We make small crop sprayers and sell them through farm-supply dealers.
Growers with terraces, orchards and small plots are asking for a folding six-rotor spraying drone that one person can carry and run.

1. We expect to sell 300 a year. A dealer must be able to change a damaged arm with hand tools and no soldering.
2. It carries 5 L (5 kg) of liquid, is filled from above with the battery in place, and empties a full tank in 4 minutes at most.
3. It sprays a strip at least 3 m wide from 1.5 m above the crop.
4. Wheelbase is 1000 mm, the class that dealers list it under.
5. Dealers supply 18-inch propellers, three of each hand, with a 4 mm centre hole and two M3 screws at 12 mm centres.
6. Dealers also supply the battery: two six-cell packs, 22.2 V and 16 Ah together, with XT120 plugs. Their tray takes four M4 screws at 28 x 100 mm. Packs and tray weigh 2.1 kg. Hovering with a full tank may draw 1800 W.
7. If one motor stops with a full tank, it must hold its height long enough to land.
8. It folds without tools and stands in a crate of 550 mm each way, propellers and battery off. Arms stay where they are left, and lock by themselves when opened.
9. Without battery, propellers and liquid it weighs at most 7 kg.
10. Any arm takes 73 N at the motor, up or down, without lasting damage.
11. It survives a landing with a full tank at twice its take-off weight, spread evenly over the landing gear.
12. It works outdoors in sun, dust and its own spray of pesticide or fertiliser in water, and is rinsed with a low-pressure hose.

---

**What 13 kg asks of six rotors**

Estimated dry mass is 5.8 kg. With 5 kg of liquid, 2.1 kg of battery and the propellers, take-off mass is about 13 kg, or 128 N: 21 N a rotor. If one motor stops, the opposite one is shut down too. It turns the other way, so the remaining four balance in yaw, at 32 N each.

| Each rotor | Needs | Has |
|---|---|---|
| Hover | 0.55 N m, 4,200 rpm | 0.6 N m continuous |
| Hover on four | about 0.83 N m | 1.0 N m for a short time |
| Full thrust, 39 N | 1.0 N m, 5,700 rpm | 35 A limit; 1 N m takes 34.5 A |

Thrust and torque are estimates for the thrust stand. At 320 rpm/V, 5,700 rpm takes 17.8 V, which leaves 4.4 V for losses. Hover draws 6 x 13 A x 22.2 V = 1,730 W.

An outrunner gives this torque without a gearbox: a 56 x 10 mm stator, 28 magnets and a 0.3 mm air gap. Two stainless 696 bearings carry the shaft, with rubber seals on both sides, as spray reaches into the open motor. A washer and screw under the lower one take the thrust, and a wave washer preloads the pair. Both washers are 7.5 mm across: the inner rings' faces end at about 7.9 mm, and a common 9 mm washer would rub on the seal. So narrow a wave washer is squeezed by only 1.1 - 0.9 = 0.2 mm, while the two bearings may be 2 x 0.12 = 0.24 mm narrow together and leave it loose. Before release, shims must be added to hold its gap at 0.9 mm; the model still lacks them. Neighbouring rotors stand 500 mm apart, so 457 mm propellers clear each other by 43 mm.

**Folding into 550 mm, and where things go**

| Choice | Alternative | Why it loses |
|---|---|---|
| Arms fold down beside the gear | Swing level | At 90° the motors reach 408 mm from the centre, 817 mm across; at 120° an arm runs into the next hinge |
| | Fold up | Hinged at arm height, the motors reach 436 + 374 = 810 mm |
| Tank between the legs, battery on top of it | Tank above the body | Spills run over the electronics, and the tank hides the sky from the satellite receiver |
| Nozzles on the tank's rear | Nozzles under the rotors | Hoses would have to cross the folding joints |
| Speed controllers under the motors | All in the body | At an assumed 4% loss, 6 x 12 W would heat a covered box; under the motors they lie in the propeller wash |

The pivots sit 157.5 mm from the centre and 422.5 mm up. A folded motor then hangs 48 mm above the floor and 24 mm above the skid tube. That sets the height of the gear. Folded size is 460 x 451 x 462 mm.

**A hinge that locks itself**

73 N at 342.5 mm makes 25 N m.

- **Upward:** the socket's shoulder bears on the fork's bridge, about 24.7 mm above the pivot: 1,010 N.
- **Downward:** a sprung 4 mm latch pin carries 25 N m / 20.6 mm = 1,210 N. That is 98 MPa in shear, and 144 MPa on the aluminium tongue over 2.1 mm of engagement.
- **Arm tube, 25 x 1 mm:** 22.4 N m at the socket's mouth over 435 mm³ gives 51 MPa.
- **Fork screws:** they sit 29 mm inside the pivot, where the moment is 27.1 N m. The plates stand 30 mm apart, so each carries 904 N, or 226 N for each of four M3 screws.

A ramp on the tongue lifts the latch pin as the arm comes up. The pin is parallel, so load can't cam it out. The price is play: 0.09 mm at the pin becomes about 1.5 mm at the motor when the arm is pushed down.

Disc springs press a friction washer on each cheek of the fork with 600 N. At a friction of 0.3 and a mean radius of 4.7 mm, the two brake with 1.7 N m, against an estimated 1.45 N m of arm weight. At a friction of 0.2 only 1.1 N m is left, and the arm sinks. Holding it takes 0.26: the washer material must be shown to keep that when wet, or be changed.

**Gear for rough ground**

At twice the take-off weight each leg takes 64 N. With 16.5° of splay, 18 N acts across it, 375 mm below its socket: 6.8 N m, or 41 MPa in a 16 x 1 mm tube. The tank's pull, 38 mm beside the leg, adds about a tenth. If one leg catches the whole landing, the stress is about 168 MPa. 7075 holds that with three times in hand, 6061 with 1.6, at nearly the same mass.

**Liquid**

The tank narrows to a keel, so that the last liquid reaches the outlet. The filler stands on a nose, its cap 8 mm outside the body's edge. All 14 threaded inserts sit in blind pockets, so no screw pierces the wall.

A bought 12 V diaphragm pump (2 L/min) feeds two 65° nozzles of 0.8 L/min at 3 bar: 5 / 1.6 = 3.1 minutes. They aim 35° back and 18° to either side. From 1.5 m the outer edges of the fans land about 4.4 m apart in still air.

**Pieces at 300 a year**

| Pieces | Material | Process and what it asks |
|---|---|---|
| Body plates, 2 mm | 6061-T6 | laser cut; flat, no bends |
| Forks, sockets, motor mounts, leg sockets, skid tees, tank clamps | 6061-T6 | milled, anodised; most inside corners suit 6 and 10 mm cutters |
| Arm and skid tubes; legs | 6061-T6; 7075-T6 | sawn, lacquered; arm tubes cross-drilled |
| Motor base and bell | 6061-T6 | turned; the base then milled, the bell drilled |
| Rotor ring; shaft; propeller seat | S355; stainless 303; brass | turned |
| Latch pin; bush; knob | 42CrMo4, nickel plated; 7075-T6; 6061-T6 | turned |
| Latch spring | stainless 304 | coiled |
| Finned plate | 6063-T6 | extruded, sawn, milled |
| Friction washer | phenolic laminate | laser cut |
| Cover | ASA | vacuum formed; 3° draft |
| Tank | HDPE | rotationally moulded; 2.5 mm wall, rounded edges |
| Caps; spray bar | HDPE; acetal | turned; milled |
| Circuit boards | FR4 | reflowed |
| Thermal pads; cap gaskets; foam pads | silicone; EPDM; foam | die cut |
| Skid sleeves | foam | cut from tube |

A blow mould for the tank would need far more than 300 a year to earn its keep. Stators, magnets, bearings, pump, hoses, fittings, nozzles, flight controller, receivers, plugs and screws are bought.

**Leads through a folding arm**

Two XT120 plugs share up to 210 A, 105 A each against a 120 A peak rating. From the distribution board each arm gets a supply pair and a throttle lead, which run inside fork, socket and tube. Folding draws 17 mm of lead out of the tube, where a loose twist keeps about 30 mm in store. The XT60 plug (15.6 x 8.2 mm) passes the fork's 18 x 10.5 mm opening, so an arm comes off with its wiring whole.

The satellite receiver and its compass stand apart from the power plugs, and the supply pairs are twisted tightly in the body to weaken their field.

**Assembly and service**

1. Forks and spacers go on the lower plate, then the gear, then the electronics. Pinch screws are tightened once the legs have set themselves.
2. Each arm is built and wired on the bench, pinned into its fork and plugged in.
3. The upper plate and cover close the body.
4. The tank, complete with pump and nozzles, slides between the legs and is screwed on from above.

To change an arm, a dealer removes six cover screws, two plugs, the fork's split grommet and one pivot pin with its nut. Pushing the new arm home drives two 600 N washers up 45° lead-ins, which takes 1,200 N before friction. A hand clamp for this has yet to be designed.

**Check against the brief**

| Need | Verdict |
|---|---|
| 1. Volume; arm change | Processes suit 300 a year; the arm change needs no soldering, but isn't shown with hand tools until the clamp is tried |
| 2. 5 L | To be tested: estimated 5.06 L to the brim, a thin margin; if the first tanks hold less, the mould must grow |
| 2. Filling; emptying | Filling met: the cap is 8 mm clear of the body; 3.1 minutes, to be tested with the pump |
| 3. Strip of 3 m | To be tested: 4.4 m by geometry, without downwash |
| 4. Wheelbase | Met: 1000 mm |
| 5. Propellers | Met: 4 mm pilot, M3 at 12 mm |
| 6. Battery fit; 1800 W | Fit met: four M4 at 28 x 100 mm, two XT120; about 1,760 W with the pump but without the drag of bearing seals, to be tested |
| 7. One motor out | To be tested: 4 x 39 = 156 N against 128 N; above the continuous rating, so land at once; how long the windings bear it must be measured |
| 8. Crate; folding; locking | Met: 460 x 451 x 462 mm; a finger lifts the latch, and a raised arm locks itself |
| 8. Arms stay put | To be tested: depends on washer friction |
| 9. 7 kg | To be weighed: estimated 5.8 kg |
| 10. 73 N | At most 144 MPa in the aluminium worked above, against 276 MPa at yield; the fork's cheeks and the latch bush are still to be worked out; proof test to follow |
| 11. Hard landing | To be tested: the legs hold; the 2 mm plate round their sockets is the weak spot; its bending must be worked out, and spreader plates added if it yields |
| 12. Spray and rinsing | To be tested: the motors are open, but their stainless bearings are sealed on both sides, and the washers against them clear the seals by (7.9 - 7.5) / 2 = 0.2 mm; the seals' drag counts against the 1800 W, and the spray test is still to be done. The cover leaves gaps round the forks, so the boards and plugs inside need sealing, and the tank's HDPE needs a UV stabiliser; neither is specified yet |

There is no main switch or fuse. The pilot disarms by radio and pulls the plugs. A short behind the plugs could start a fire, so before release the drone's two plus leads must each get a sealed fuse close to the XT120 plug. Its rating has to be worked out: it must carry 105 A, and more when the packs share unevenly, without opening in flight, yet blow before the lead overheats. The model still lacks these fuses.

design.py (build123d, millimetres) builds the pieces and their assembly, and ends with product, the parts list, where each made piece names the folder of its shop programs. Its other words: bodies: what moves as one, the first standing still; joins: how the copies of a body hold; joints: a tree, each at 0 in the pose drawn; stops: copies that meet at the end of a range; springs: their two ends; cables: drawn only; order: each copy with the way it comes from, and how far; show: about six seconds of the product at work; carries: the load of its use; yearly: how many are made in a year; spec: the ratings, loads, sizes and flows of such a product; drives: what moves each axis; tools: tool points with their payload; balances: it walks, flies, swims or balances; tolerances: datums, sizes and fits that matter, by piece. Part 1 of 3:

FILE: design.py
"""Folding agricultural spraying hexacopter, 1000 mm wheelbase, 5 L tank; sold without propellers, battery and battery tray."""

import functools
import math

from build123d import *


# ---------------------------------------------------------------- sizes
# Airframe. X runs along the skids toward the filler neck.
WHEELBASE, ARM_Z = 1000, 436
ARM_ANGLES = [30 + 60 * k for k in range(6)]
HINGE_R, MOTOR_R, FOLD = 157.5, WHEELBASE / 2, 90
ARM_D, LEG_D, TUBE_WALL, PLATE_T = 25, 16, 1, 2
ARM_BORE, LEG_BORE, SLIT = ARM_D + 0.1, LEG_D + 0.1, 1  # clamps for drawn tube, within 0.05 of its diameter
LEAD_IN, SMALL_LEAD_IN, MILL_R, BLEND_R = 0.5, 0.3, 3.2, 5.2  # inside corners left by 6 and 10 mm cutters
EDGE_BREAK = 0.3
M25_CLEAR, M3_CLEAR, M4_CLEAR, PINCH_SEAT, BOARD_HOLE = 2.9, 3.4, 4.5, 4.8, 3.2
POWER_D, SIGNAL_D, BATTERY_D, PUMP_LEAD_D, LEAD_GRIP = 3.5, 2, 5, 1.8, 0.3  # leads; each has a hole of its own, LEAD_GRIP smaller, in a split grommet

# Hinge, from the point of the arm's axis above the pivot
PIVOT_Z, PIVOT_D, PIVOT_PLAY, EYE_R, EYE_ROOM, EYE_LEAD_IN = -13.5, 5, 0.03, 6.5, 8, 1
FORK_W, FORK_FACE, FORK_REAR, FORK_BOTTOM, FORK_SEAT, FORK_TOP, FORK_STEP = 30, 5, -37, -19, 11, 15, -18.5
FORK_GAP, FORK_BRIDGE, FORK_CORNER = 20, 8.5, 1.6
FORK_LIP, LIP_Z = -13, -25  # the lip butts on the lower plate's edge, which squares the fork
FORK_RECESS, RECESS_LOW, RECESS_HIGH = -10.5, -10, 7  # room for the ramp
FORK_THROAT, THROAT_LOW, THROAT_HIGH, THROAT_R = -15.5, -12, 5, 6
FORK_HOLES = [(x, y) for x in (-33, -25) for y in (-11, 11)]
COVER_HOLE, COVER_TAP, COVER_CLEAR = (-14.5, 8), 6, 4  # the wide holes let the cover grow in the sun
TONGUE_W, TONGUE_TOP, KNUCKLE_R, HEEL = 18.2, 8.2, 7.2, 7.5
# The leads lie free between the tongue's knuckle and its beak, and fold on a radius of 11 about the pivot. Both ways pass the arm's XT60 plug
WAY_Z, PLUG_WAY, WINDOW_H, WINDOW_R = -2.5, (18, 10.5), 8.8, 2.2
WAY_LEADS = [(2, WAY_Z, POWER_D), (-2, WAY_Z, POWER_D), (0, WAY_Z + 2.9, SIGNAL_D)]  # across, height and diameter of plus, minus and throttle
# In each cheek of the tongue a pair of disc springs presses a keyed, dry friction washer on the fork with 600 N.
WASHER_D, WASHER_T, WASHER_PLAY, WASHER_KEY, KEY_REACH, KEY_ANGLE = 12.5, 2, 0.2, 4.2, 7, -35
DISC_BORE, DISC_T, DISC_FITTED = 6.2, 0.7, 0.8  # 1.0 high when free
WASHER_Y = FORK_GAP / 2 - WASHER_T
DISC_Y = WASHER_Y - 2 * DISC_FITTED
RAMP_CREST, RAMP_SPAN = 8, 22  # degrees about the pivot: a spiral of 20 degrees lifts the latch as the arm is raised
SLEEVE_D, RIB_W, RIB_Z = 28, 10, -14.5
SOCKET_END, SOCKET_SEAT, KEEL_START, KEEL_END, SOCKET_CROSS = 35.5, 9, 12, 22, 20
PINCH_Z, LUG_R, SAW_D, SAW_DEPTH = -15.8, 3.2, 40, 4
SOCKET_PINCH, SAW_Z = SOCKET_END - LUG_R, SAW_DEPTH - ARM_D / 2 - SAW_D / 2
ARM_SLIT, SAW_RUN = 1.5, 10  # the slit under each arm sleeve runs 22 along the bore: the pinch screw closes the sleeve on the tube, and the lugs stay apart
PIN_HEAD_D, PIN_HEAD, PIN_THREAD = 8, 2, 6.5

# Latch. Its parallel nose drops freely into the tongue until the knob lands on the bush, which guides it at nose and stem over 13.8. Pin and ramp are greased.
LATCH_D, LATCH_PLAY, LATCH_HOLE, LATCH_HEAD, LATCH_LIFT, STEM_D = 4, 0.04, 4.1, 8.3, 2.8, 2.5
LATCH_SEAT_D, LATCH_BUSH_D, LATCH_BUSH_TOP, LATCH_ROOF, SPRING_ROOM = 6, 7, 22.3, 2, 3.6
LATCH_PRESS = 0.03  # the bush's seat is plain, as the pin slides within it; it is pressed in to its collar with retaining compound
KNOB_D, KNOB_H = 9, 3.5  # screwed on with thread lock while the nose is gripped, before the bush is pressed in
LATCH_NOSE = FORK_BRIDGE - LATCH_LIFT
LATCH_TIP, LATCH_SHOULDER, LATCH_RELIEF = 0.4, LATCH_BUSH_TOP - LATCH_NOSE, (1.5, 1.3)
SPRING_D, SPRING_WIRE, SPRING_FREE, SPRING_COILS = 3.4, 0.3, 9.5, 7
SPRING_Z = LATCH_NOSE + LATCH_HEAD
SPRING_L = LATCH_BUSH_TOP - LATCH_ROOF - SPRING_Z

# Motor mount, from the point where the motor's axis crosses the arm's
BOX_IN, BOX_CORNER, BOX_OUT, BOX_W, BOX_TOP, BOX_BOTTOM = -45, 28, 31, 40, 14.5, RIB_Z
BOX_WALL, BOX_END_WALL, BOX_ROOF, BOX_EDGE, BOSS_R = 1.6, 4, 2.5, 2, 3.3
BOX_HOLES, BOX_TAP = [(x, y) for x in (-41, 24.5) for y in (-16.5, 16.5)], 6
MOUNT_END, MOUNT_SEAT, MOUNT_CROSS, MOUNT_WAY = -72.5, -43, -59, 20
MOUNT_LUG = 11
MOUNT_PINCH = MOUNT_END + MOUNT_LUG / 2
SINK_T, FIN_H, FIN_T, FIN_PITCH, FIN_COUNT = 1.5, 3, 1.2, 3, 11
ARM_START, ARM_END = HINGE_R + SOCKET_SEAT, MOTOR_R + MOUNT_SEAT
ARM_CROSS = [HINGE_R + SOCKET_CROSS - ARM_START, MOTOR_R + MOUNT_CROSS - ARM_START]
CROSS_D, CROSS_HOLE, CROSS_L, CROSS_TAP = 4, 4.2, SLEEVE_D - 1, 8  # a pin through sleeve and tube clocks each end of the arm
BUSH_L, BUSH_LEADS = 8, [(-4, 5, POWER_D), (4, 5, POWER_D), (0, -4, SIGNAL_D)]  # it seals the box and grips the leads, backed by the cross pin
DRAIN_D, DRAINS = 2, [(19.4, 12.6), (-35.8, -12.3)]  # beside the thermal pad
ESC_IN, ESC_OUT, ESC_W, ESC_T = -39.5, 27, 36, 1.6
PAD_T, PAD_HOLE, SHIM_D, SHIM_T = 1, 6.5, 6, 0.8  # shims in the pad's holes set its squeeze
ESC_NOTCH_IN, ESC_NOTCH_OUT, ESC_NECK = -34, 17.5, 22
ESC_HOLES = [(-35.6, 0), (22.5, -6.5), (22.5, 6.5)]
ESC_Z = BOX_BOTTOM + SHIM_T
TWIST_START, TWIST_PITCH, TWIST_R, TWIST_QUARTERS = 205, 84, 7.5, 10  # the leads' slack in the tube
ESC_SUPPLY, ESC_SIGNAL = [(-36.3, -7.3), (-36.3, 7.3)], (-22.4, 2.6)  # solder pads, varnished over once the leads are on
ESC_PHASES = [(14.8, 11.6 * row) for row in (1, 0, -1)]  # solder pads
BULLET_D, BULLET_PIN, BULLET_L, BULLETS = 5.4, (3.5, 5), (9, 5), [(-5.5, 7 * row, -1) for row in (1, 0, -1)]  # plugs in the phase leads

# Motor, from the underside of its base
MOTOR_D, MOTOR_H, MOTOR_RIM, MOTOR_PCD = 63, 31, 29.5, 30
BASE_D, BASE_RIM_D, BASE_H, BASE_FLOOR, BASE_DISH_D, BASE_BOSS_D = 53, 58, 5.5, 1.5, 50, 36
VENTS, VENT_L, VENT_W, VENT_SLANT = 30, 9, 3, 20
PHASE_SLOT, PHASE_PITCH, LEAD_R, GROMMET_LIP = (14, 6), 4, 21.4, 2
STATOR_D, STATOR_BORE, STATOR_Z, STATOR_H, STATOR_LEDGE_D, SLOTS = 56, 22, 10, 10, 24, 24
AIR_GAP, MAGNET_T, POLES, TOOTH_W, COIL_END = 0.3, 1.5, 28, 2.8, 2.5
RING_BORE, RING_Z, RING_TOP = STATOR_D + 2 * (AIR_GAP + MAGNET_T), 6, 26
BELL_SPIGOT, BELL_WALL, BELL_ROOM, BELL_HUB_D, BELL_HUB_Z, BELL_BEVEL = 5.5, 1.3, 28, 19, 23, 1.2
# The bell's pad presses a wave washer on the upper inner ring, and so holds the retaining washer against the lower one, the way that the thrust acts.
BELL_PAD_D, WAVE_D, WAVE_BORE, WAVE_GAP, RETAINER_D, RETAINER_T = 8.6, 7.5, 6.2, 0.9, 7.5, 1  # both washers stay within the inner rings' faces, clear of the seals
SHAFT_D, BEARING_D, BEARING_W, BEARING_Z, BEARING_LEDGE_D = 6, 15, 5, (3, 16.5), 13  # 696
TUBE_TOP, SHAFT_HEAD_D, SHAFT_HEAD, SHAFT_TAP = BEARING_Z[1] + BEARING_W, 7, 1, 7
JOURNAL_D = SHAFT_D - 0.01  # the inner rings slide on it, oiled and never bonded, so that the wave washer sets their preload
BELL_PAD_Z = TUBE_TOP + WAVE_GAP
PILOT_D, PILOT_PLAY, PILOT_H, SEAT_D, SEAT_H, PROP_PITCH = 4, 0.03, 9, 18, 2, 12  # propeller seat: 4 mm pilot, two M3 at 12
PRESS, RING_PRESS = 0.02, 0.1  # interference; the motor's fits also take retaining compound, and each finished bell is balanced with putty to G2.5
BEARING_SEAT, STATOR_SEAT = BEARING_D - PRESS / 2, STATOR_BORE - 0.04
VOLTS, HOVER_AMPS, PEAK_AMPS = 22.2, 13, 35  # one motor's supply; at 320 rpm/V, 1 N m takes 34.5 A

# Centre body
LOWER_Z, UPPER_Z = ARM_Z + FORK_BOTTOM - PLATE_T, ARM_Z + FORK_SEAT
LOWER_HALF, LOWER_TIP = 135.5, HINGE_R + FORK_LIP
UPPER_HALF, UPPER_TIP, HATCH_HALF = 132, HINGE_R + FORK_STEP - 0.5, 100
SPACER_R, SPACER_D = 120, 6
COVER_HALF, COVER_T, COVER_DRAFT, COVER_EDGE = 137, 1.3, 3, 2
COVER_Z, COVER_H = ARM_Z + FORK_TOP, FORK_TOP - FORK_BOTTOM + PLATE_T
NOTCH = [(141, -18), (150, -5), (150, 5), (141, 18), (175, 18), (175, -18)]
BOARD_HALF, BOARD_T, BOARD_TAIL, BOARD_TAIL_W, POST_R, POST_H = 56, 2, -81, 38, 57, 10
BOARD_Z = LOWER_Z + PLATE_T + POST_H
XT60_R, SIGNAL_AT, OUTLET_R, HARNESS_X = 48, (47, -16), 39, 35  # sockets on the board
XT60_PITCH, XT60_HOLE = 7.2, 2.7  # XT60PW
LEAD_X, LEAD_YS, LEAD_HOLE = -74, (-9, -3.5, 3.5, 9), 3.5  # battery leads: two plus, two minus
LEAD_SLOT, PUMP_HOLE_AT, PUMP_HOLE_D, PUMP_LEAD_YS = (32, 14), (-88, 48), 11, (-1.2, 1.2)  # they pass the plugs before their grommets go in
FOAM_PAD = (30, 22, 3)
PEDESTAL_X, PEDESTAL_H, PEDESTAL_YS, HATCH_BAY = 88, 17, (-7, 7), 24  # lifts the satellite receiver and its compass away from the plugs, into a bay of the hatch under the plastic cover
AERIALS, AERIAL_D, AERIAL_HOLE, AERIAL_STUD, AERIAL_L = [(-112, 24), (35, 108)], 6, 6.4, 7, 38  # they hang under the lower plate, their ground plane
TWIST_FROM, TWIST_HALF, TWIST_HALVES = 84, 13, 4  # each arm's supply pair is twisted tightly within the body, for the compass's sake

# Landing gear. A leg's own Z runs up the leg from the skid's axis, its Y inward.
SPLAY, LEG_X, SKID_Y, SKID_L, LEG_L, FOAM_D = 16.5, 79, 204.5, 456, 400, 33
SKID_Z, FOAM_BORE, COLLAR_D = FOAM_D / 2, LEG_D - 1.5, 19.5
TEE_D, TEE_L, TEE_SHOULDER, TEE_SEAT, TEE_TOP, TEE_EAR = 20.5, 20, 11, 10, 25, (11.6, 20.5)
TEE_SKID_BORE, TEE_LEG_BORE = LEG_D, LEG_D + 0.2  # the tee closes on the skid first, then on the leg
FOAM_START, PLUG_HEAD = LEG_X + TEE_L / 2, 2
FOAM_L = SKID_L / 2 + PLUG_HEAD - FOAM_START
LEG_RUN = (LOWER_Z - SKID_Z) / math.cos(math.radians(SPLAY))
LEG_TOP_Y = SKID_Y - LEG_RUN * math.sin(math.radians(SPLAY))
HEAD_W, HEAD_OUT, HEAD_IN, HEAD_T, COLLAR_L, GUSSET_T, GUSSET_L = 30, -15, 19, 6, 41, 4, 30
HEAD_HOLES = [(-11.5, -7), (11.5, -7), (-11, 13), (11, 13)]
COLLAR_PINCH, COLLAR_LUGS = -11.5, (-21, -COLLAR_L + LUG_R)
COLLAR_GRIP, COLLAR_SAW, HEAD_TAP = COLLAR_L - (LEG_RUN - TEE_SEAT - LEG_L), (2 - LEG_D / 2 - SAW_D / 2, -26), 7
CLAMP_AT, CLAMP_H, TAB_W, TAB_HOLE = 310, 8, 11, 38

TANK_WALL, TANK_ROUND, TANK_TOP, TANK_PARTING, TANK_BELT, TANK_KEEL = 2.5, 8, 307, 246, 224, 167
TANK_FRONT, TANK_REAR, TANK_HALF, TANK_HALF_TOP = 127, -120, 102, 93
KEEL_FRONT, KEEL_REAR, KEEL_HALF, REAR_BELT = 70, -78, 30, 236
CORNER_REAR, CORNER_FRONT = [(-64, 163), (-149, 245)], [(61, 163), (153, 233)]  # funnel facets, seen along a diagonal
TANK_PLAN = [(TANK_FRONT, 40), (122, 84), (96, 110), (-89, 110), (TANK_REAR, 80)]
CHANNEL_HALF, CHANNEL_FLOOR, CHANNEL_END = 40, 300, 102
NOSE_X, NOSE_R, NOSE_ROOT, NOSE_TIP, NOSE_TOP, NOSE_FLARE = 171, 36, 250, 290, 306, 3
PANEL_DRAFT, PANELS = 0.7, [(-30, 42, 101, 283), (-38, 36, 109, 261)]  # from x, to x, out to y, up to z
NECK_CORE, NECK_MOUTH, NECK_H, NECK_EDGE, SUMP_X = 39, 30, 13, 0.5, 25
NECK_D, NECK_PITCH, NECK_TURNS, THREAD_START, THREAD_CREST, THREAD_ANGLE = 42, 4, 2, 2.5, 1.3, 30  # a coarse moulded thread
CAP_D, CAP_DEPTH, CAP_ROOF, CAP_EDGE, VENT_D = 48, 12.5, 4, 1, 1.2
CAP_PLAY, CAP_GROOVE, CAP_RELIEF, GASKET_D, GASKET_T, GASKET_SQUEEZE = 0.6, 1.6, 6, 42, 2, 0.3
CAP_CORE_D, CAP_RELIEF_D = NECK_CORE + CAP_PLAY, NECK_D + CAP_PLAY + 0.2
CAP_RUN_OUT = (CAP_RELIEF_D - CAP_CORE_D) / 2  # both ends of the thread run out on 45 degree cones, and leave no feather edge
CAP_SEAT = NECK_H + GASKET_T - GASKET_SQUEEZE
GROOVE_START = THREAD_START - CAP_SEAT - NECK_PITCH + 0.2  # the gasket lifts the cap onto the thread's lower flank
STRAINER_SEAT = 1.2  # its flared rim lies in a countersink of the neck, so that the gasket seals outside it
SEAL_T, SEAL_GAP = 1, 0.8  # sealing washers, free and squeezed
INSERT_D, INSERT_L, POCKET_L, POCKET_END, BOSS_ROOT = 5.6, 8.1, 9.2, 1.5, 0.8  # M4 inserts are set hot in blind moulded bosses, so that no hole passes the wall
TRAY_HOLES = [(x, y) for x in (-18, 10) for y in (-50, 50)]  # for the tray and straps that come with the battery

# Spray system
PORT_D, PORT_PITCH, HOSE_D, HOSE_BORE, HOSE_GRIP, HOSE_BEND = 10, 1, 8, 5, 10, 20  # M10 x 1 ports, 8 x 5 hose
SLOPE = math.degrees(math.atan2(TANK_BELT - TANK_KEEL, TANK_HALF - KEEL_HALF))
PUMP_X, PUMP_UP, PUMP_AXIS, PUMP_D, PUMP_PORT, PUMP_FOOT = 0, 46, 22, 36, 28, 3
PUMP_HOLES = [(x, y) for x in (-58, -26) for y in (-24, 24)]
FOOT_HOLE, FOOT_WASHER = 5.5, (9, 4.3, 0.8)  # wide holes under ISO 7089 washers take up the scatter of the tank's shrinkage
BAR_Z, BAR_T, BAR_L, BAR_H, BAR_SCREW = 244, 24, 66, 34, (12, 28.5)
GALLERY_X, GALLERY_Z, GALLERY_L = -9, 20, 46
PORT_DEPTH, PORT_THREAD, PORT_CLEAR, PORT_HEX = 10, 9.5, 10.2, 13
# The nozzles look back past the skids' ends into the wash of the rear rotors, and apart: from 1.5 m their fans centre 1.2 m apart and overlap at their inner edges.
NOZZLE_Y, NOZZLE_DROP, NOZZLE_BACK, NOZZLE_SPREAD, NOZZLE_TURN = 10, 17, 35, 18, 8  # turned so that the two fans pass each other
ELBOW_TURN, ELBOW_DROP, ELBOW_REACH, ELBOW_THREAD = 118, 8, 20, 11
COUPLER_D, COUPLER_L, COUPLER_AT = 10, 20, CLAMP_AT - 62  # plug and socket in the pump's lead, tied to a leg


# ---------------------------------------------------------------- helpers
MIN, CENTER, MAX = Align.MIN, Align.CENTER, Align.MAX
UPRIGHT, HANGING = (CENTER, CENTER, MIN), (CENTER, CENTER, MAX)


def facing(point, way):
    """A place at point whose Z looks along way."""
    return Location(Plane(origin=point, z_dir=way))


def polar(r, angle):
    return r * math.cos(math.radians(angle)), r * math.sin(math.radians(angle))


def turned(*points):
    """The half section (radius, z) of a round piece."""
    with BuildSketch(Plane.XZ) as section:
        Polygon(*points, align=None)
    return section.sketch


def hole(place, d, depth, lead_in=0.0):
    """A flat-bottomed hole below place, with a chamfered mouth."""
    r = d / 2
    mouth = [(r + lead_in, 0), (r, -lead_in)] if lead_in else [(r, 0)]
    return place * Solid.revolve(turned((0, 0), *mouth, (r, -depth), (0, -depth)).face(), 360, Axis.Z)


def near(shapes, *points):
    """The vertex or edge nearest to each point."""
    return [shapes.sort_by_distance(point)[0] for point in points]


def blend(sketch, on_circle, radius):
    """Rounds the inside corners where ribs meet a circle of that diameter."""
    return fillet([v for v in sketch.vertices() if abs(math.hypot(v.X, v.Y) - on_circle / 2) < 1e-6 and abs(v.Y) > 1], radius)


def pinch_holes(place):
    """Seat, clearance hole and thread for a pinch screw across a slit at place."""
    return [hole(place * Pos(0, 0, RIB_W), PINCH_SEAT, RIB_W / 2), hole(place * Pos(0, 0, RIB_W / 2), M25_CLEAR, RIB_W / 2), hole(place, 2.5, RIB_W)]


def lead_holes(leads):
    """Holes that grip leads of (x, y, diameter)."""
    with BuildSketch() as holes:
        for x, y, d in leads:
            with Locations((x, y)):
                Circle((d - LEAD_GRIP) / 2)
    return holes.sketch


def hexagon(half, tip):
    """A hexagon with a corner toward each arm, cut off at tip."""
    with BuildSketch() as outline:
        RegularPolygon(half, 6, major_radius=False, rotation=ARM_ANGLES[0])
        RegularPolygon(tip, 6, major_radius=False, mode=Mode.INTERSECT)
    return outline.sketch


def round_arms(r, y=0.0):
    """The six points at r along each arm and y beside it."""
    return [tuple((Rot(0, 0, a) * Pos(r, y)).position)[:2] for a in ARM_ANGLES]


FORK_SCREWS = [p for x, y in FORK_HOLES for p in round_arms(HINGE_R + x, y)]
SPACERS = [polar(SPACER_R, a - 30) for a in ARM_ANGLES]
POSTS = [polar(POST_R, a - 30) for a in ARM_ANGLES]
LEG_SCREWS = [(leg + x, side * (LEG_TOP_Y - y)) for side in (-1, 1) for leg in (-LEG_X, LEG_X) for x, y in HEAD_HOLES]
PEDESTAL_SCREWS = [(PEDESTAL_X, y) for y in PEDESTAL_YS]
COVER_SCREWS = round_arms(HINGE_R + COVER_HOLE[0], COVER_HOLE[1])


# ---------------------------------------------------------------- centre body
def make_lower_plate():
    with BuildPart() as plate:
        with BuildSketch() as outline:
            add(hexagon(LOWER_HALF, LOWER_TIP))
            fillet(outline.vertices(), 2)
            with Locations(*FORK_SCREWS, *SPACERS, *POSTS, *LEG_SCREWS, *PEDESTAL_SCREWS):
                Circle(M3_CLEAR / 2, mode=Mode.SUBTRACT)
            with Locations((LEAD_X, 0)):
                SlotOverall(*LEAD_SLOT, rotation=90, mode=Mode.SUBTRACT)
            with Locations(PUMP_HOLE_AT):
                Circle(PUMP_HOLE_D / 2, mode=Mode.SUBTRACT)
            with Locations(*AERIALS):
                Circle(AERIAL_HOLE / 2, mode=Mode.SUBTRACT)
        extrude(amount=PLATE_T)
    return plate.part


def make_upper_plate():
    with BuildPart() as plate:
        with BuildSketch() as hatch:
            RegularPolygon(HATCH_HALF, 6, major_radius=False, rotation=ARM_ANGLES[0])
            fillet(hatch.vertices(), 25)
            with Locations((PEDESTAL_X, 0)):
                Circle(HATCH_BAY)
            fillet(near(hatch.vertices(), (HATCH_HALF, HATCH_BAY), (HATCH_HALF, -HATCH_BAY)), 12)
        with BuildSketch() as outline:
            add(hexagon(UPPER_HALF, UPPER_TIP))
            fillet(outline.vertices(), 5)
            with Locations(*FORK_SCREWS, *SPACERS):
                Circle(M3_CLEAR / 2, mode=Mode.SUBTRACT)
        extrude(outline.sketch - hatch.sketch, PLATE_T)
    return plate.part


def cover_form(wall, depth):
    """The cover's inside (wall 0) or outside, from the roof down to depth."""
    lean = math.tan(math.radians(COVER_DRAFT))
    with BuildPart() as form:
        for z in (wall, -depth):
            with BuildSketch(Plane.XY.offset(z)):
                RegularPolygon(COVER_HALF - COVER_T + wall - z * lean, 6, major_radius=False, rotation=ARM_ANGLES[0])
        loft(ruled=True)
        fillet(form.edges().filter_by_position(Axis.Z, 1 - depth, wall), COVER_EDGE + wall)
    return form.part


def cover_notch():
    with BuildSketch() as notch:
        Polygon(*NOTCH, align=None)
        fillet(notch.vertices(), BLEND_R)
    return notch.sketch


def make_cover():
    with BuildPart() as cover:
        add(cover_form(COVER_T, COVER_H))
        add(cover_form(0, COVER_H + 1), mode=Mode.SUBTRACT)
        for angle in ARM_ANGLES:
            extrude(Rot(0, 0, angle) * cover_notch(), COVER_H + 1, both=True, mode=Mode.SUBTRACT)
        with Locations(*COVER_SCREWS):
            Cylinder(COVER_CLEAR / 2, 4 * COVER_T, mode=Mode.SUBTRACT)
    return cover.part


# ---------------------------------------------------------------- hinge
def about_pivot(r, angle):
    """The point of a side view at r from the pivot, angle degrees up from the arm's direction."""
    x, z = polar(r, angle)
    return x, PIVOT_Z + z


def fork_side():
    brow = math.degrees(math.acos(FORK_FACE / EYE_R))
    with BuildSketch() as side:
        with BuildLine():
            eye = CenterArc((0, PIVOT_Z), EYE_R, brow, -brow - 60)
            Polyline(eye @ 1, (-HEEL, LIP_Z), (FORK_LIP, LIP_Z), (FORK_LIP, FORK_BOTTOM), (FORK_REAR, FORK_BOTTOM), (FORK_REAR, THROAT_LOW),
                     (FORK_THROAT, THROAT_LOW), (FORK_THROAT, THROAT_HIGH), (FORK_REAR, THROAT_HIGH), (FORK_REAR, FORK_SEAT),
                     (FORK_STEP, FORK_SEAT), (FORK_STEP, FORK_TOP), (FORK_FACE, FORK_TOP), eye @ 0)
        make_face()
        fillet(near(side.vertices(), (FORK_THROAT, THROAT_LOW), (FORK_THROAT, THROAT_HIGH)), THROAT_R)
        fillet(near(side.vertices(), eye @ 0), BLEND_R)
        chamfer(near(side.vertices(), (FORK_FACE, FORK_TOP)), 0.8)
    return side.sketch


def fork_room(low, high, corner):
    """A room between the cheeks, seen along the arm."""
    with BuildSketch() as room:
        with Locations((0, high)):
            RectangleRounded(FORK_GAP, high - low, corner, align=(CENTER, MAX))
    return room.sketch


def fork_gap():
    return fork_room(LIP_Z - 10, FORK_BRIDGE, FORK_CORNER)


def fork_recess():
    return fork_room(RECESS_LOW, RECESS_HIGH, MILL_R)


def plug_way(grow=0.0):
    with BuildSketch() as opening:
        with Locations((0, WAY_Z)):
            RectangleRounded(PLUG_WAY[0] + 2 * grow, PLUG_WAY[1] + 2 * grow, MILL_R + grow)
    return opening.sketch


def make_hinge_fork():
    half, gap, foot = FORK_W / 2, FORK_GAP / 2, EYE_R - EYE_LEAD_IN
    with BuildPart() as fork:
        extrude(Plane.XZ * fork_side(), half, both=True)
        extrude(Plane.YZ * fork_gap(), HEEL, both=True, mode=Mode.SUBTRACT)
        extrude(Plane.YZ * fork_recess(), FORK_RECESS, mode=Mode.SUBTRACT)
        extrude(Plane.YZ * plug_way(), FORK_STEP, mode=Mode.SUBTRACT)
        with BuildSketch(Plane.XY.offset(PIVOT_Z)):  # the eyes' lead-in squeezes the friction washers home
            Polygon((foot, -gap), (foot + 2, -gap - 2), (foot + 2, gap + 2), (foot, gap), align=None)
        extrude(amount=EYE_R, both=True, mode=Mode.SUBTRACT)
        for side in (-1, 1):
            add(hole(facing((0, side * half, PIVOT_Z), (0, side, 0)), PIVOT_D, half, SMALL_LEAD_IN), mode=Mode.SUBTRACT)
        add(hole(Pos(0, 0, FORK_TOP), LATCH_SEAT_D, 8, SMALL_LEAD_IN), mode=Mode.SUBTRACT)
        add(hole(Pos(*COVER_HOLE, FORK_TOP), 3, COVER_TAP), mode=Mode.SUBTRACT)
        with Locations(*FORK_HOLES):
            Cylinder(3 / 2, 50, mode=Mode.SUBTRACT)
    return fork.part


def sleeve_section(rib_w=RIB_W, rib_h=LUG_R - PINCH_Z):
    """A tube clamp seen along the arm: the sleeve with the rib that carries its pinch lug."""
    with BuildSketch() as section:
        Circle(SLEEVE_D / 2)
        Rectangle(rib_w, rib_h, align=(CENTER, MAX))
        blend(section, SLEEVE_D, BLEND_R)
    return section.sketch


def keel_section():
    return sleeve_section(TONGUE_W, HEEL - PIVOT_Z)


def socket_underside():
    """Side view of what is cut from under the socket: it leaves the heel, the keel and the pinch lug."""
    heel, lug = PIVOT_Z - HEEL, SOCKET_PINCH - LUG_R
    with BuildSketch() as relief:
        Polygon((1, -30), (lug, -30), (lug, RIB_Z), (KEEL_END, RIB_Z), (KEEL_START, heel), (1, heel), align=None)
        fillet(near(relief.vertices(), (lug, RIB_Z), (KEEL_END, RIB_Z)), MILL_R)
    return relief.sketch


def saw_cut(end, run):
    """Side view of the slit that a slitting saw leaves as it runs in from a sleeve's end."""
    with BuildSketch() as cut:
        with Locations((end + run / 2, SAW_Z)):
            SlotCenterToCenter(abs(run), SAW_D)
    return cut.sketch


def tongue_side():
    """Side view of the tongue: a knuckle round the pivot, and above the leads a beak with the latch's ramp, whose top swings under the fork's bridge."""
    heel, swing, saddle = PIVOT_Z - HEEL, TONGUE_TOP - PIVOT_Z, PIVOT_Z + KNUCKLE_R
    ramp = [about_pivot(swing - part * LATCH_LIFT, 90 + RAMP_CREST + part * RAMP_SPAN) for part in (0, 0.5, 1)]
    with BuildSketch() as side:
        with BuildLine():
            knuckle = CenterArc((0, PIVOT_Z), KNUCKLE_R, 90, 169)
            Polyline(knuckle @ 1, (1, heel), (FORK_FACE, heel), (FORK_FACE, saddle), (0, saddle))
        make_face()
        with BuildLine():
            CenterArc((0, PIVOT_Z), swing, 90, RAMP_CREST)
            ThreePointArc(*ramp)
            Polyline(ramp[2], (ramp[2][0], saddle + WINDOW_H), (FORK_FACE, saddle + WINDOW_H), (FORK_FACE, TONGUE_TOP), (0, TONGUE_TOP))
        make_face()
    return side.sketch


def socket_window():
    with BuildSketch() as opening:
        with Locations((0, PIVOT_Z + KNUCKLE_R)):
            RectangleRounded(TONGUE_W + 2 * WINDOW_R + 0.2, WINDOW_H, WINDOW_R, align=(CENTER, MIN))
    return opening.sketch


def washer_outline(play=0.0):
    """A friction washer with the key that turns it with the arm, or its pocket."""
    with BuildSketch() as outline:
        Circle((WASHER_D + play) / 2)
        with Locations(Rot(0, 0, KEY_ANGLE)):
            SlotCenterPoint((KEY_REACH / 2, 0), (KEY_REACH, 0), WASHER_KEY + play)
    return outline.sketch


def at_pivot(y):
    """A side view's plane through the pivot's axis, at y across the arm; its Z looks along -Y."""
    return Plane.XZ.shift_origin((0, 0, PIVOT_Z)).offset(-y)


def make_hinge_socket():
    with BuildPart() as socket:
        extrude(Plane.YZ.offset(FORK_FACE) * keel_section(), KEEL_END - FORK_FACE)
        extrude(Plane.YZ.offset(KEEL_END) * sleeve_section(), SOCKET_END - KEEL_END)
        extrude(Plane.XZ * socket_underside(), SLEEVE_D, both=True, mode=Mode.SUBTRACT)
        extrude(Plane.XZ * tongue_side(), TONGUE_W / 2, both=True)
        add(hole(facing((SOCKET_END, 0, 0), (1, 0, 0)), ARM_BORE, SOCKET_END - SOCKET_SEAT, LEAD_IN), mode=Mode.SUBTRACT)
        extrude(Plane.YZ.offset(FORK_FACE) * socket_window(), SOCKET_SEAT - FORK_FACE, mode=Mode.SUBTRACT)
        for side in (-1, 1):
            add(hole(facing((0, side * SLEEVE_D / 2, PIVOT_Z), (0, side, 0)), 2 * EYE_ROOM, (SLEEVE_D - TONGUE_W) / 2), mode=Mode.SUBTRACT)
            extrude(at_pivot(side * DISC_Y) * washer_outline(WASHER_PLAY), SLEEVE_D, dir=(0, side, 0), mode=Mode.SUBTRACT)
            add(hole(facing((0, side * DISC_Y, PIVOT_Z), (0, side, 0)), PIVOT_D, DISC_Y, SMALL_LEAD_IN), mode=Mode.SUBTRACT)
        add(hole(Pos(0, 0, FORK_BRIDGE), LATCH_HOLE, FORK_BRIDGE), mode=Mode.SUBTRACT)
        add(hole(facing((SOCKET_CROSS, SLEEVE_D / 2, 0), (0, 1, 0)), CROSS_HOLE, SLEEVE_D), mode=Mode.SUBTRACT)
        add(pinch_holes(facing((SOCKET_PINCH, 0, PINCH_Z), (0, 1, 0))), mode=Mode.SUBTRACT)
        extrude(Plane.XZ * saw_cut(SOCKET_END, -SAW_RUN), ARM_SLIT / 2, both=True, mode=Mode.SUBTRACT)
    return socket.part


def make_friction_washer():
    with BuildPart() as washer:
        with BuildSketch():
            add(washer_outline())
            Circle(PIVOT_D / 2 + WASHER_PLAY, mode=Mode.SUBTRACT)
        extrude(amount=WASHER_T)
    return washer.part


def make_disc_springs():
    """Two disc springs in series, as fitted, with their rims outward."""
    r, bore, cone, top = WASHER_D / 2, DISC_BORE / 2, DISC_FITTED - DISC_T, 2 * DISC_FITTED
    with BuildPart() as pair:
        revolve(turned((r, 0), (r, DISC_T), (bore + 0.5, DISC_FITTED), (r, top - DISC_T), (r, top), (bore, top - cone), (bore, cone)), Axis.Z)
    return pair.part


def make_pivot_pin():
    r, head, end = (PIVOT_D - PIVOT_PLAY) / 2, PIN_HEAD_D / 2, -FORK_W - PIN_THREAD
    with BuildPart() as pin:
        revolve(turned((0, PIN_HEAD), (head - 0.6, PIN_HEAD), (head, PIN_HEAD - 0.6), (head, 0), (r, 0), (r, 0.3 - FORK_W), (r - 0.3, -FORK_W),
                       (2, -FORK_W), (2, end + 0.5), (1.5, end), (0, end)), Axis.Z)
        with BuildSketch(Plane.XY.offset(PIN_HEAD)):
            RegularPolygon(1.25, 6, major_radius=False)
        extrude(amount=-1.6, mode=Mode.SUBTRACT)
    return pin.part


def latch_pin_section():
    """From the M2 end that carries the knob down to the nose; the thread's relief is cut afterwards."""
    r, stem, top = (LATCH_D - LATCH_PLAY) / 2, (STEM_D - 2 * LATCH_PLAY) / 2, LATCH_SHOULDER + KNOB_H
    return [(0.7, top), (1, top - 0.3), (1, LATCH_SHOULDER), (stem, LATCH_SHOULDER), (stem, LATCH_HEAD), (r, LATCH_HEAD), (r, LATCH_TIP), (r - LATCH_TIP, 0)]


def make_latch_pin():
    with BuildPart() as pin:
        revolve(turned((0, LATCH_SHOULDER + KNOB_H), *latch_pin_section(), (0, 0)), Axis.Z)
        add(Pos(0, 0, LATCH_SHOULDER) * make_ring(STEM_D, *LATCH_RELIEF), mode=Mode.SUBTRACT)
    return pin.part


def latch_bush_outside():
    seat, outer, low = (LATCH_SEAT_D + LATCH_PRESS) / 2, LATCH_BUSH_D / 2, FORK_BRIDGE - FORK_TOP
    return [(seat - 0.3, low), (seat, low + 0.3), (seat, 0), (outer, 0), (outer, LATCH_BUSH_TOP - FORK_TOP)]


def latch_bush_bores():
    """Diameter and upper end of the bores for the stem, the spring and the pin."""
    top = LATCH_BUSH_TOP - FORK_TOP
    return [(STEM_D, top), (SPRING_ROOM, top - LATCH_ROOF), (LATCH_D, SPRING_Z + LATCH_LIFT - FORK_TOP)]


def make_latch_bush():
    outside = latch_bush_outside()
    with BuildPart() as bush:
        revolve(turned((0, outside[0][1]), *outside, (0, outside[-1][1])), Axis.Z)
        for d, top in latch_bush_bores():
            add(hole(Pos(0, 0, top), d, 20), mode=Mode.SUBTRACT)
    return bush.part


def knob_section():
    r = KNOB_D / 2
    return [(LATCH_BUSH_D / 2, 0), (r, 1.5), (r, KNOB_H - LEAD_IN), (r - LEAD_IN, KNOB_H)]


def make_latch_knob():
    with BuildPart() as knob:
        revolve(turned((1, 0), *knob_section(), (1, KNOB_H)), Axis.Z)
    return knob.part


def make_ring(outer, bore, length):
    with BuildPart() as ring:
        with BuildSketch():
            Circle(outer / 2)
            Circle(bore / 2, mode=Mode.SUBTRACT)
        extrude(amount=length)
    return ring.part


def make_latch_spring():
    return make_ring(SPRING_D, SPRING_D - 2 * SPRING_WIRE, SPRING_L)


# ---------------------------------------------------------------- arm
def make_arm_tube():
    with BuildPart() as tube:
        add(make_ring(ARM_D, ARM_D - 2 * TUBE_WALL, ARM_END - ARM_START))
        with Locations(*[(0, 0, z) for z in ARM_CROSS]):
            Cylinder(CROSS_HOLE / 2, 2 * ARM_D, rotation=(90, 0, 0), mode=Mode.SUBTRACT)
    return tube.part


def make_cross_pin():
    """A binding post's barrel, from under its head; the cross screw goes into its far end."""
    with BuildPart() as pin:
        add(make_screw(CROSS_D, CROSS_L, 6, 1.65, 2, button=True))
        add(hole(facing((0, 0, -CROSS_L), (0, 0, -1)), 3, CROSS_TAP), mode=Mode.SUBTRACT)
    return pin.part


def box_plan(inset=0.0, inner_end=BOX_IN):
    """The mount's box from above, with its convex outer end."""
    half = BOX_W / 2 - inset
    with BuildSketch() as plan:
        with BuildLine():
            Polyline((BOX_CORNER - inset, half), (inner_end, half), (inner_end, -half), (BOX_CORNER - inset, -half))
            ThreePointArc((BOX_CORNER - inset, -half), (BOX_OUT - inset, 0), (BOX_CORNER - inset, half))
        make_face()
        if not inset:
            fillet(near(plan.vertices(), (BOX_CORNER, half), (BOX_CORNER, -half)), BOX_EDGE)
    return plan.sketch


def box_room():
    """The room for the speed controller, between the four screw bosses."""
    with BuildSketch() as room:
        add(box_plan(BOX_WALL, BOX_IN + BOX_END_WALL))
        for x, y in BOX_HOLES:
            with Locations((x + math.copysign(BOSS_R, x), y + math.copysign(BOSS_R, y))):
                RectangleRounded(4 * BOSS_R, 4 * BOSS_R, BOSS_R, mode=Mode.SUBTRACT)
        offset(amount=-MILL_R)
        offset(amount=MILL_R)
    return room.sketch


MOTOR_HOLES = [polar(MOTOR_PCD / 2, 45 + 90 * k) for k in range(4)]


def phase_slot():
    with BuildSketch() as slot:
        with Locations((-LEAD_R, 0)):
            SlotOverall(*PHASE_SLOT, rotation=90)
    return slot.sketch


def mount_underside():
    """Side view of what is cut from the rib between the pinch lug and the box."""
    with BuildSketch() as relief:
        with Locations((MOUNT_END + MOUNT_LUG, RIB_Z)):
            RectangleRounded(40, 15, MILL_R, align=(MIN, MAX))
    return relief.sketch


def make_motor_mount():
    with BuildPart() as mount:
        extrude(Plane.YZ.offset(MOUNT_END) * sleeve_section(), BOX_IN - MOUNT_END)
        extrude(Plane.XZ * mount_underside(), RIB_W, both=True, mode=Mode.SUBTRACT)
        extrude(Plane.XY.offset(BOX_BOTTOM) * box_plan(), BOX_TOP - BOX_BOTTOM, dir=(0, 0, 1))
        extrude(Plane.XY.offset(BOX_BOTTOM) * box_room(), BOX_TOP - BOX_ROOF - BOX_BOTTOM, dir=(0, 0, 1), mode=Mode.SUBTRACT)
        add(hole(facing((MOUNT_END, 0, 0), (-1, 0, 0)), ARM_BORE, MOUNT_SEAT - MOUNT_END, LEAD_IN), mode=Mode.SUBTRACT)
        add(hole(facing((MOUNT_SEAT, 0, 0), (-1, 0, 0)), MOUNT_WAY, 4), mode=Mode.SUBTRACT)
        extrude(phase_slot(), BOX_TOP, mode=Mode.SUBTRACT)
        for x, y in MOTOR_HOLES:
            add(hole(Pos(x, y, BOX_TOP), M3_CLEAR, BOX_ROOF), mode=Mode.SUBTRACT)
        for x, y in BOX_HOLES:
            add(hole(facing((x, y, BOX_BOTTOM), (0, 0, -1)), 2.5, BOX_TAP), mode=Mode.SUBTRACT)
        add(hole(facing((MOUNT_CROSS, SLEEVE_D / 2, 0), (0, 1, 0)), CROSS_HOLE, SLEEVE_D), mode=Mode.SUBTRACT)
        add(pinch_holes(facing((MOUNT_PINCH, 0, PINCH_Z), (0, 1, 0))), mode=Mode.SUBTRACT)
        extrude(Plane.XZ * saw_cut(MOUNT_END, SAW_RUN), ARM_SLIT / 2, both=True, mode=Mode.SUBTRACT)
    return mount.part


def sink_section():
    """The extruded profile of the finned plate."""
    with BuildSketch() as section:
        with Locations((BOX_IN, 0)):
            Rectangle(BOX_OUT - BOX_IN, SINK_T, align=(MIN, MAX))
        with Locations((0, -SINK_T)):
            with GridLocations(FIN_PITCH, 0, FIN_COUNT, 1):
                Rectangle(FIN_T, FIN_H, align=(CENTER, MAX))
    return section.sketch


def make_finned_plate():
    with BuildPart() as plate:
        extrude(Plane.XZ * sink_section(), BOX_W / 2, both=True)
        extrude(box_plan(), 10, both=True, mode=Mode.INTERSECT)
        for point, d in [*((p, M25_CLEAR) for p in BOX_HOLES), *((p, M3_CLEAR) for p in ESC_HOLES), *((p, DRAIN_D) for p in DRAINS)]:
            add(hole(Pos(*point), d, SINK_T), mode=Mode.SUBTRACT)
    return plate.part


def esc_outline(hole_d=BOARD_HOLE):
    with BuildSketch() as outline:
        with Locations((ESC_NOTCH_IN, 0)):
            Rectangle(ESC_NOTCH_OUT - ESC_NOTCH_IN, ESC_W, align=(MIN, CENTER))
        with Locations((ESC_IN, 0)):
            Rectangle(ESC_OUT - ESC_IN, ESC_NECK, align=(MIN, CENTER))
        fillet(outline.vertices(), 1.5)
        with Locations(*ESC_HOLES):
            Circle(hole_d / 2, mode=Mode.SUBTRACT)
    return outline.sketch


def make_speed_controller():
    with BuildPart() as board:
        extrude(esc_outline(), ESC_T)
    return board.part


def make_thermal_pad():
    with BuildPart() as pad:
        extrude(esc_outline(PAD_HOLE), PAD_T)
    return pad.part


# ---------------------------------------------------------------- motor
def base_section():
    bore, ledge, tube, low, high = BEARING_SEAT / 2, BEARING_LEDGE_D / 2, STATOR_SEAT / 2, BEARING_Z[0] + BEARING_W, BEARING_Z[1]
    return [(bore + LEAD_IN, 0), (BASE_D / 2, 0), (BASE_RIM_D / 2, BASE_H - 1), (BASE_RIM_D / 2, BASE_H), (BASE_DISH_D / 2, BASE_H),
            (BASE_DISH_D / 2, BASE_FLOOR), (BASE_BOSS_D / 2, BASE_FLOOR), (BASE_BOSS_D / 2, BASE_H), (STATOR_LEDGE_D / 2, BASE_H),
            (STATOR_LEDGE_D / 2, STATOR_Z), (tube, STATOR_Z), (tube, TUBE_TOP - LEAD_IN), (tube - LEAD_IN, TUBE_TOP),
            (bore + 0.3, TUBE_TOP), (bore, TUBE_TOP - 0.3), (bore, high), (ledge, high), (ledge, low), (bore, low), (bore, LEAD_IN)]


def make_motor_base():
    with BuildPart() as base:
        revolve(turned(*base_section()), Axis.Z)
        with BuildSketch(Plane.XY.offset(BASE_FLOOR)):
            with PolarLocations(BASE_D / 2, VENTS):
                Rectangle(VENT_L, VENT_W, rotation=VENT_SLANT)
        extrude(amount=BASE_H, mode=Mode.SUBTRACT)
        extrude(phase_slot(), BASE_FLOOR, mode=Mode.SUBTRACT)
        for x, y in MOTOR_HOLES:
            add(hole(Pos(x, y, BASE_H), 3, BASE_H), mode=Mode.SUBTRACT)
    return base.part


def bell_section():
    r, spigot, hub, low = MOTOR_D / 2, (RING_BORE + RING_PRESS) / 2, BELL_HUB_D / 2, RING_TOP - BELL_SPIGOT
    shaft, head = SHAFT_D / 2, SHAFT_HEAD_D / 2 + 0.25
    return [(shaft, BELL_PAD_Z), (BELL_PAD_D / 2, BELL_PAD_Z), (BELL_PAD_D / 2, BELL_HUB_Z), (hub, BELL_HUB_Z), (hub, BELL_ROOM), (spigot - BELL_WALL, BELL_ROOM),
            (spigot - BELL_WALL, low), (spigot - 0.4, low), (spigot, low + 0.4), (spigot, RING_TOP), (r, RING_TOP),
            (r, MOTOR_RIM - BELL_BEVEL), (r - BELL_BEVEL, MOTOR_RIM), (hub, MOTOR_H), (head, MOTOR_H), (head, MOTOR_H - SHAFT_HEAD), (shaft, MOTOR_H - SHAFT_HEAD)]


def make_motor_bell():
    with BuildPart() as bell:
        revolve(turned(*bell_section()), Axis.Z)
        with GridLocations(PROP_PITCH, 0, 2, 1):
            Cylinder(3 / 2, 4 * MOTOR_H, mode=Mode.SUBTRACT)
    return bell.part


def make_rotor_ring():
    """Its open edge is broken, and its bore has a lead-in for the bell's spigot."""
    r, bore, top = MOTOR_D / 2, RING_BORE / 2, RING_TOP - RING_Z
    with BuildPart() as ring:
        revolve(turned((bore, 0), (r - EDGE_BREAK, 0), (r, EDGE_BREAK), (r, top), (bore + SMALL_LEAD_IN, top), (bore, top - SMALL_LEAD_IN)), Axis.Z)
    return ring.part


def shaft_section():
    r, seat, head, pilot, low = JOURNAL_D / 2, (SHAFT_D + PRESS) / 2, SHAFT_HEAD_D / 2, (PILOT_D - PILOT_PLAY) / 2, BEARING_Z[0]
    return [(r - 0.3, low), (r, low + 0.3), (r, BELL_PAD_Z), (seat, BELL_PAD_Z + 0.3), (seat, MOTOR_H - SHAFT_HEAD), (head, MOTOR_H - SHAFT_HEAD),
            (head, MOTOR_H), (pilot, MOTOR_H), (pilot, MOTOR_H + PILOT_H - LEAD_IN), (pilot - LEAD_IN, MOTOR_H + PILOT_H)]


def make_motor_shaft():
    low = BEARING_Z[0]
    with BuildPart() as shaft:
        revolve(turned((0, low), *shaft_section(), (0, MOTOR_H + PILOT_H)), Axis.Z)
        add(hole(facing((0, 0, low), (0, 0, -1)), 3, SHAFT_TAP), mode=Mode.SUBTRACT)
    return shaft.part


def make_propeller_seat():
    r, bore = SEAT_D / 2, PILOT_D / 2
    with BuildPart() as seat:
        revolve(turned((bore, 0), (r, 0), (r, SEAT_H - LEAD_IN), (r - LEAD_IN, SEAT_H), (bore, SEAT_H)), Axis.Z)
        with GridLocations(PROP_PITCH, 0, 2, 1):
            Cylinder(M3_CLEAR / 2, 4 * SEAT_H, mode=Mode.SUBTRACT)
    return seat.part


def make_stator_core():
    with BuildPart() as core:
        with BuildSketch():
            Circle(STATOR_D / 2)
            Circle(STATOR_D / 2 - 1, mode=Mode.SUBTRACT)
            with PolarLocations(STATOR_D / 2, SLOTS, 180 / SLOTS):
                Rectangle(4, 1.8, mode=Mode.SUBTRACT)
            with PolarLocations(22, SLOTS):
                Rectangle(11, TOOTH_W)
            Circle(18)
            Circle(STATOR_BORE / 2, mode=Mode.SUBTRACT)
        extrude(amount=STATOR_H)
    return core.part


def make_stator_winding():
    with BuildPart() as winding:
        with BuildSketch(Plane.YZ.offset(18.5)) as coil:
            with Locations((0, STATOR_H / 2)):
                RectangleRounded(4.6, STATOR_H + 2 * COIL_END, 1.8)
                Rectangle(TOOTH_W, STATOR_H, mode=Mode.SUBTRACT)
        one = extrude(amount=8, mode=Mode.PRIVATE)
        with PolarLocations(0, SLOTS):
            add(one)
        with Locations((0, 0, -2)):
            add(make_ring(40, 33, 1.5))
    return winding.part


def make_magnet_ring():
    with BuildPart() as magnets:
        with BuildSketch():
            Circle(RING_BORE / 2 - 0.02)
            Circle(RING_BORE / 2 - MAGNET_T, mode=Mode.SUBTRACT)
            with PolarLocations(RING_BORE / 2 - MAGNET_T, POLES):
                Rectangle(2 * MAGNET_T - 0.8, 1.2, mode=Mode.SUBTRACT)
        extrude(amount=STATOR_H + 1)
    return magnets.part

# ---------------------------------------------------------------- landing gear
def collar_section():
    """A leg socket seen along the leg: its collar, the rib for the pinch lugs and the gusset."""
    with BuildSketch() as section:
        Circle(COLLAR_D / 2)
        Rectangle(RIB_W, LUG_R - COLLAR_PINCH, align=(CENTER, MAX))
        Rectangle(GUSSET_T, HEAD_IN, align=(CENTER, MIN))
        blend(section, COLLAR_D, BLEND_R)
    return section.sketch


def collar_relief():
    """Side view of what is cut from the rib, above and between the two lugs, and from the gusset."""
    face = COLLAR_D / 2 + 0.4
    with BuildSketch() as relief:
        for high, low in ((-HEAD_T, COLLAR_LUGS[0] + LUG_R), (COLLAR_LUGS[0] - LUG_R, COLLAR_LUGS[1] + LUG_R)):
            with Locations((-face, high)):
                RectangleRounded(16, high - low, MILL_R, align=(MAX, MAX))
        Polygon((face, -COLLAR_L - 8), (HEAD_IN + 8, -COLLAR_L - 8), (HEAD_IN + 8, -HEAD_T), (HEAD_IN, -HEAD_T), (face, -GUSSET_L), align=None)
    return relief.sketch


def head_plan():
    with BuildSketch() as plan:
        with Locations((0, HEAD_OUT)):
            RectangleRounded(HEAD_W, HEAD_IN - HEAD_OUT, 4, align=(CENTER, MIN))
    return plan.sketch


def make_leg_socket():
    plate = Rot(SPLAY, 0, 0)
    with BuildPart() as socket:
        extrude(Plane.XY.offset(-COLLAR_L) * collar_section(), COLLAR_L - HEAD_T)
        extrude(Plane.YZ * collar_relief(), HEAD_W, both=True, mode=Mode.SUBTRACT)
        extrude(Plane.XY.offset(-HEAD_T) * head_plan(), 3 * HEAD_T)
        split(bisect_by=Plane(plate), keep=Keep.BOTTOM)
        add(hole(facing((0, 0, -COLLAR_L), (0, 0, -1)), LEG_BORE, COLLAR_GRIP, LEAD_IN), mode=Mode.SUBTRACT)
        for x, y in HEAD_HOLES:
            add(hole(plate * Pos(x, y), 3, HEAD_TAP), mode=Mode.SUBTRACT)
        for z in COLLAR_LUGS:
            add(pinch_holes(facing((0, COLLAR_PINCH, z), (1, 0, 0))), mode=Mode.SUBTRACT)
        with BuildSketch(Plane.YZ):
            with Locations((COLLAR_SAW[0], COLLAR_SAW[1] - 15)):
                SlotCenterToCenter(30, SAW_D, rotation=90)
        extrude(amount=SLIT / 2, both=True, mode=Mode.SUBTRACT)
    return socket.part


def make_leg():
    return make_ring(LEG_D, LEG_D - 2 * TUBE_WALL, LEG_L)


def make_skid_tube():
    return make_ring(LEG_D, LEG_D - 2 * TUBE_WALL, SKID_L)


def make_foam_sleeve():
    return make_ring(FOAM_D, FOAM_BORE, FOAM_L)


def tee_plan():
    """The tee's upright collar with its two ears, seen along the leg."""
    with BuildSketch() as plan:
        Circle(COLLAR_D / 2)
        Rectangle(2 * (TEE_EAR[0] + LUG_R), RIB_W)
        blend(plan, COLLAR_D, MILL_R)
    return plan.sketch


def tee_side():
    """The tee seen across the skid: the ears stand out above the foam sleeve."""
    with BuildSketch() as side:
        with Locations((0, TEE_EAR[1] - LUG_R)):
            RectangleRounded(2 * (TEE_EAR[0] + LUG_R), TEE_TOP - TEE_EAR[1] + LUG_R, 2.5, align=(CENTER, MIN))
        Rectangle(TEE_L, 2 * TEE_TOP)
    return side.sketch


def tee_end():
    with BuildSketch() as end:
        Circle(TEE_D / 2)
        Rectangle(TEE_D, TEE_SHOULDER, align=(CENTER, MIN))
    return end.sketch


def make_skid_tee():
    with BuildPart() as tee:
        extrude(Plane.XY.offset(TEE_SHOULDER) * tee_plan(), TEE_TOP - TEE_SHOULDER)
        extrude(Plane.XZ * tee_side(), TEE_D, both=True, mode=Mode.INTERSECT)
        extrude(Plane.YZ * tee_end(), TEE_L / 2, both=True)
        add(hole(Pos(0, 0, TEE_TOP), TEE_LEG_BORE, TEE_TOP - TEE_SEAT, LEAD_IN), mode=Mode.SUBTRACT)
        for side in (-1, 1):
            add(hole(facing((side * TEE_L / 2, 0, 0), (side, 0, 0)), TEE_SKID_BORE, TEE_L / 2, LEAD_IN), mode=Mode.SUBTRACT)
            add(pinch_holes(facing((side * TEE_EAR[0], 0, TEE_EAR[1]), (0, -1, 0))), mode=Mode.SUBTRACT)
        Box(2 * TEE_L, SLIT, 2 * TEE_TOP, align=UPRIGHT, mode=Mode.SUBTRACT)
    return tee.part


def clamp_plan():
    with BuildSketch() as plan:
        Circle(TEE_D / 2)
        Rectangle(RIB_W, LUG_R - COLLAR_PINCH, align=(CENTER, MAX))
        SlotCenterPoint((0, TAB_HOLE / 2), (0, TAB_HOLE), TAB_W)
        blend(plan, TEE_D, MILL_R)
    return plan.sketch


def make_tank_clamp():
    with BuildPart() as clamp:
        extrude(clamp_plan(), CLAMP_H / 2, both=True)
        add(hole(Pos(0, TAB_HOLE, CLAMP_H / 2), M4_CLEAR, CLAMP_H), mode=Mode.SUBTRACT)
        for side in (-1, 1):
            add(hole(facing((0, 0, side * CLAMP_H / 2), (0, 0, side)), LEG_BORE, CLAMP_H / 2, LEAD_IN), mode=Mode.SUBTRACT)
        add(pinch_holes(facing((0, COLLAR_PINCH, 0), (1, 0, 0))), mode=Mode.SUBTRACT)
        Box(SLIT, TEE_D * 2, CLAMP_H, align=(CENTER, MAX, CENTER), mode=Mode.SUBTRACT)
    return clamp.part


FEET = [Rot(0, 0, turn) * Pos(x, -SKID_Y, SKID_Z) * Rot(-SPLAY, 0, 0) for turn in (0, 180) for x in (-LEG_X, LEG_X)]


# ---------------------------------------------------------------- tank
TANK_SEATS = [foot * Pos(0, TAB_HOLE, CLAMP_AT - CLAMP_H / 2) for foot in FEET]
PUMP = Pos(PUMP_X, KEEL_HALF, TANK_KEEL) * Rot(180 + SLOPE, 0, 0) * Pos(0, -PUMP_UP, 0)
BAR = Pos(TANK_REAR, 0, BAR_Z)
NECKS = [Pos(NOSE_X, 0, NOSE_TOP), facing((SUMP_X, 0, TANK_KEEL), (0, 0, -1))]
INSERTS = [*TANK_SEATS, *(Pos(x, y, TANK_TOP) for x, y in TRAY_HOLES), *(PUMP * Pos(x, y) for x, y in PUMP_HOLES),
           *(facing((TANK_REAR, y, BAR_Z + BAR_SCREW[1]), (-1, 0, 0)) for y in (-BAR_SCREW[0], BAR_SCREW[0]))]


def both_sides(points, axis):
    """A half outline, closed by its mirror image in the coordinate axis."""
    return points + [tuple(-v if k == axis else v for k, v in enumerate(p)) for p in reversed(points)]


def rounded_block(views, radius, grow):
    """What lies within all the views (plane, sketch), its edges rounded to radius and its faces moved out by grow."""
    with BuildPart() as block:
        for k, (plane, view) in enumerate(views):
            extrude(plane * offset(view, -radius, kind=Kind.INTERSECTION, mode=Mode.PRIVATE), 400, both=True, mode=Mode.INTERSECT if k else Mode.ADD)
        offset(amount=radius + grow)
    return block.part


def rounded_box(low, high, radius, grow):
    """A box between two corners, its edges rounded to radius and its faces moved out by grow."""
    with BuildPart() as box:
        with Locations((Vector(low) + Vector(high)) / 2):
            Box(*(b - a + 2 * grow for a, b in zip(low, high)))
        fillet(box.edges(), radius + grow)
    return box.part


def view(*points):
    with BuildSketch() as outline:
        Polygon(*points, align=None)
    return outline.sketch


def window(u0, u1, v0, v1):
    return view((u0, v0), (u1, v0), (u1, v1), (u0, v1))


def thread_turns(outer, width, start, turns):
    """Single turns of a neck's ridge or a cap's groove, width wide at the diameter outer."""
    r, root = outer / 2, NECK_CORE / 2 - 0.2
    foot = width / 2 + (r - root) * math.tan(math.radians(THREAD_ANGLE / 2))
    with BuildPart() as turn:
        with BuildLine() as path:
            Helix(NECK_PITCH, NECK_PITCH, r)
        sweep(turned((root, -foot), (r, -width / 2), (r, width / 2), (root, foot)), path.line, is_frenet=True)
    return [Pos(0, 0, start + k * NECK_PITCH) * turn.part for k in range(turns)]


def neck_form(wall):
    """A neck from the tank's face; its end is closed as moulded. A loose ring in the mould forms its thread, and is screwed off."""
    r, top = NECK_CORE / 2 - wall, NECK_H - wall
    with BuildPart() as neck:
        with BuildSketch(Plane.XZ) as section:
            Polygon((0, -2 * TANK_WALL), (NECK_D / 2, -2 * TANK_WALL), (NECK_D / 2, -wall), (r, -wall), (r, top), (0, top), align=None)
            fillet(near(section.vertices(), (r, -wall) if wall else (r, top)), wall or NECK_EDGE)
        revolve(axis=Axis.Z)
        if not wall:
            for turn in thread_turns(NECK_D, THREAD_CREST, THREAD_START, NECK_TURNS):
                add(turn)
    return neck.part


def insert_room(wall):
    """The pocket of an insert, or the boss that the wall forms round it: the melt fills its root, and thins over its edge."""
    r, end = INSERT_D / 2 + wall, -POCKET_L - wall
    root = [(r + BOSS_ROOT + 1, 1), (r + BOSS_ROOT + 1, 1 - wall), (r, -wall - BOSS_ROOT)] if wall else [(r, 1)]
    with BuildPart() as room:
        with BuildSketch(Plane.XZ) as section:
            Polygon((0, 1), *root, (r, end), (0, end), align=None)
            fillet(near(section.vertices(), (r, end)), POCKET_END + 1.4 * wall)
        revolve(axis=Axis.Z)
    return room.part
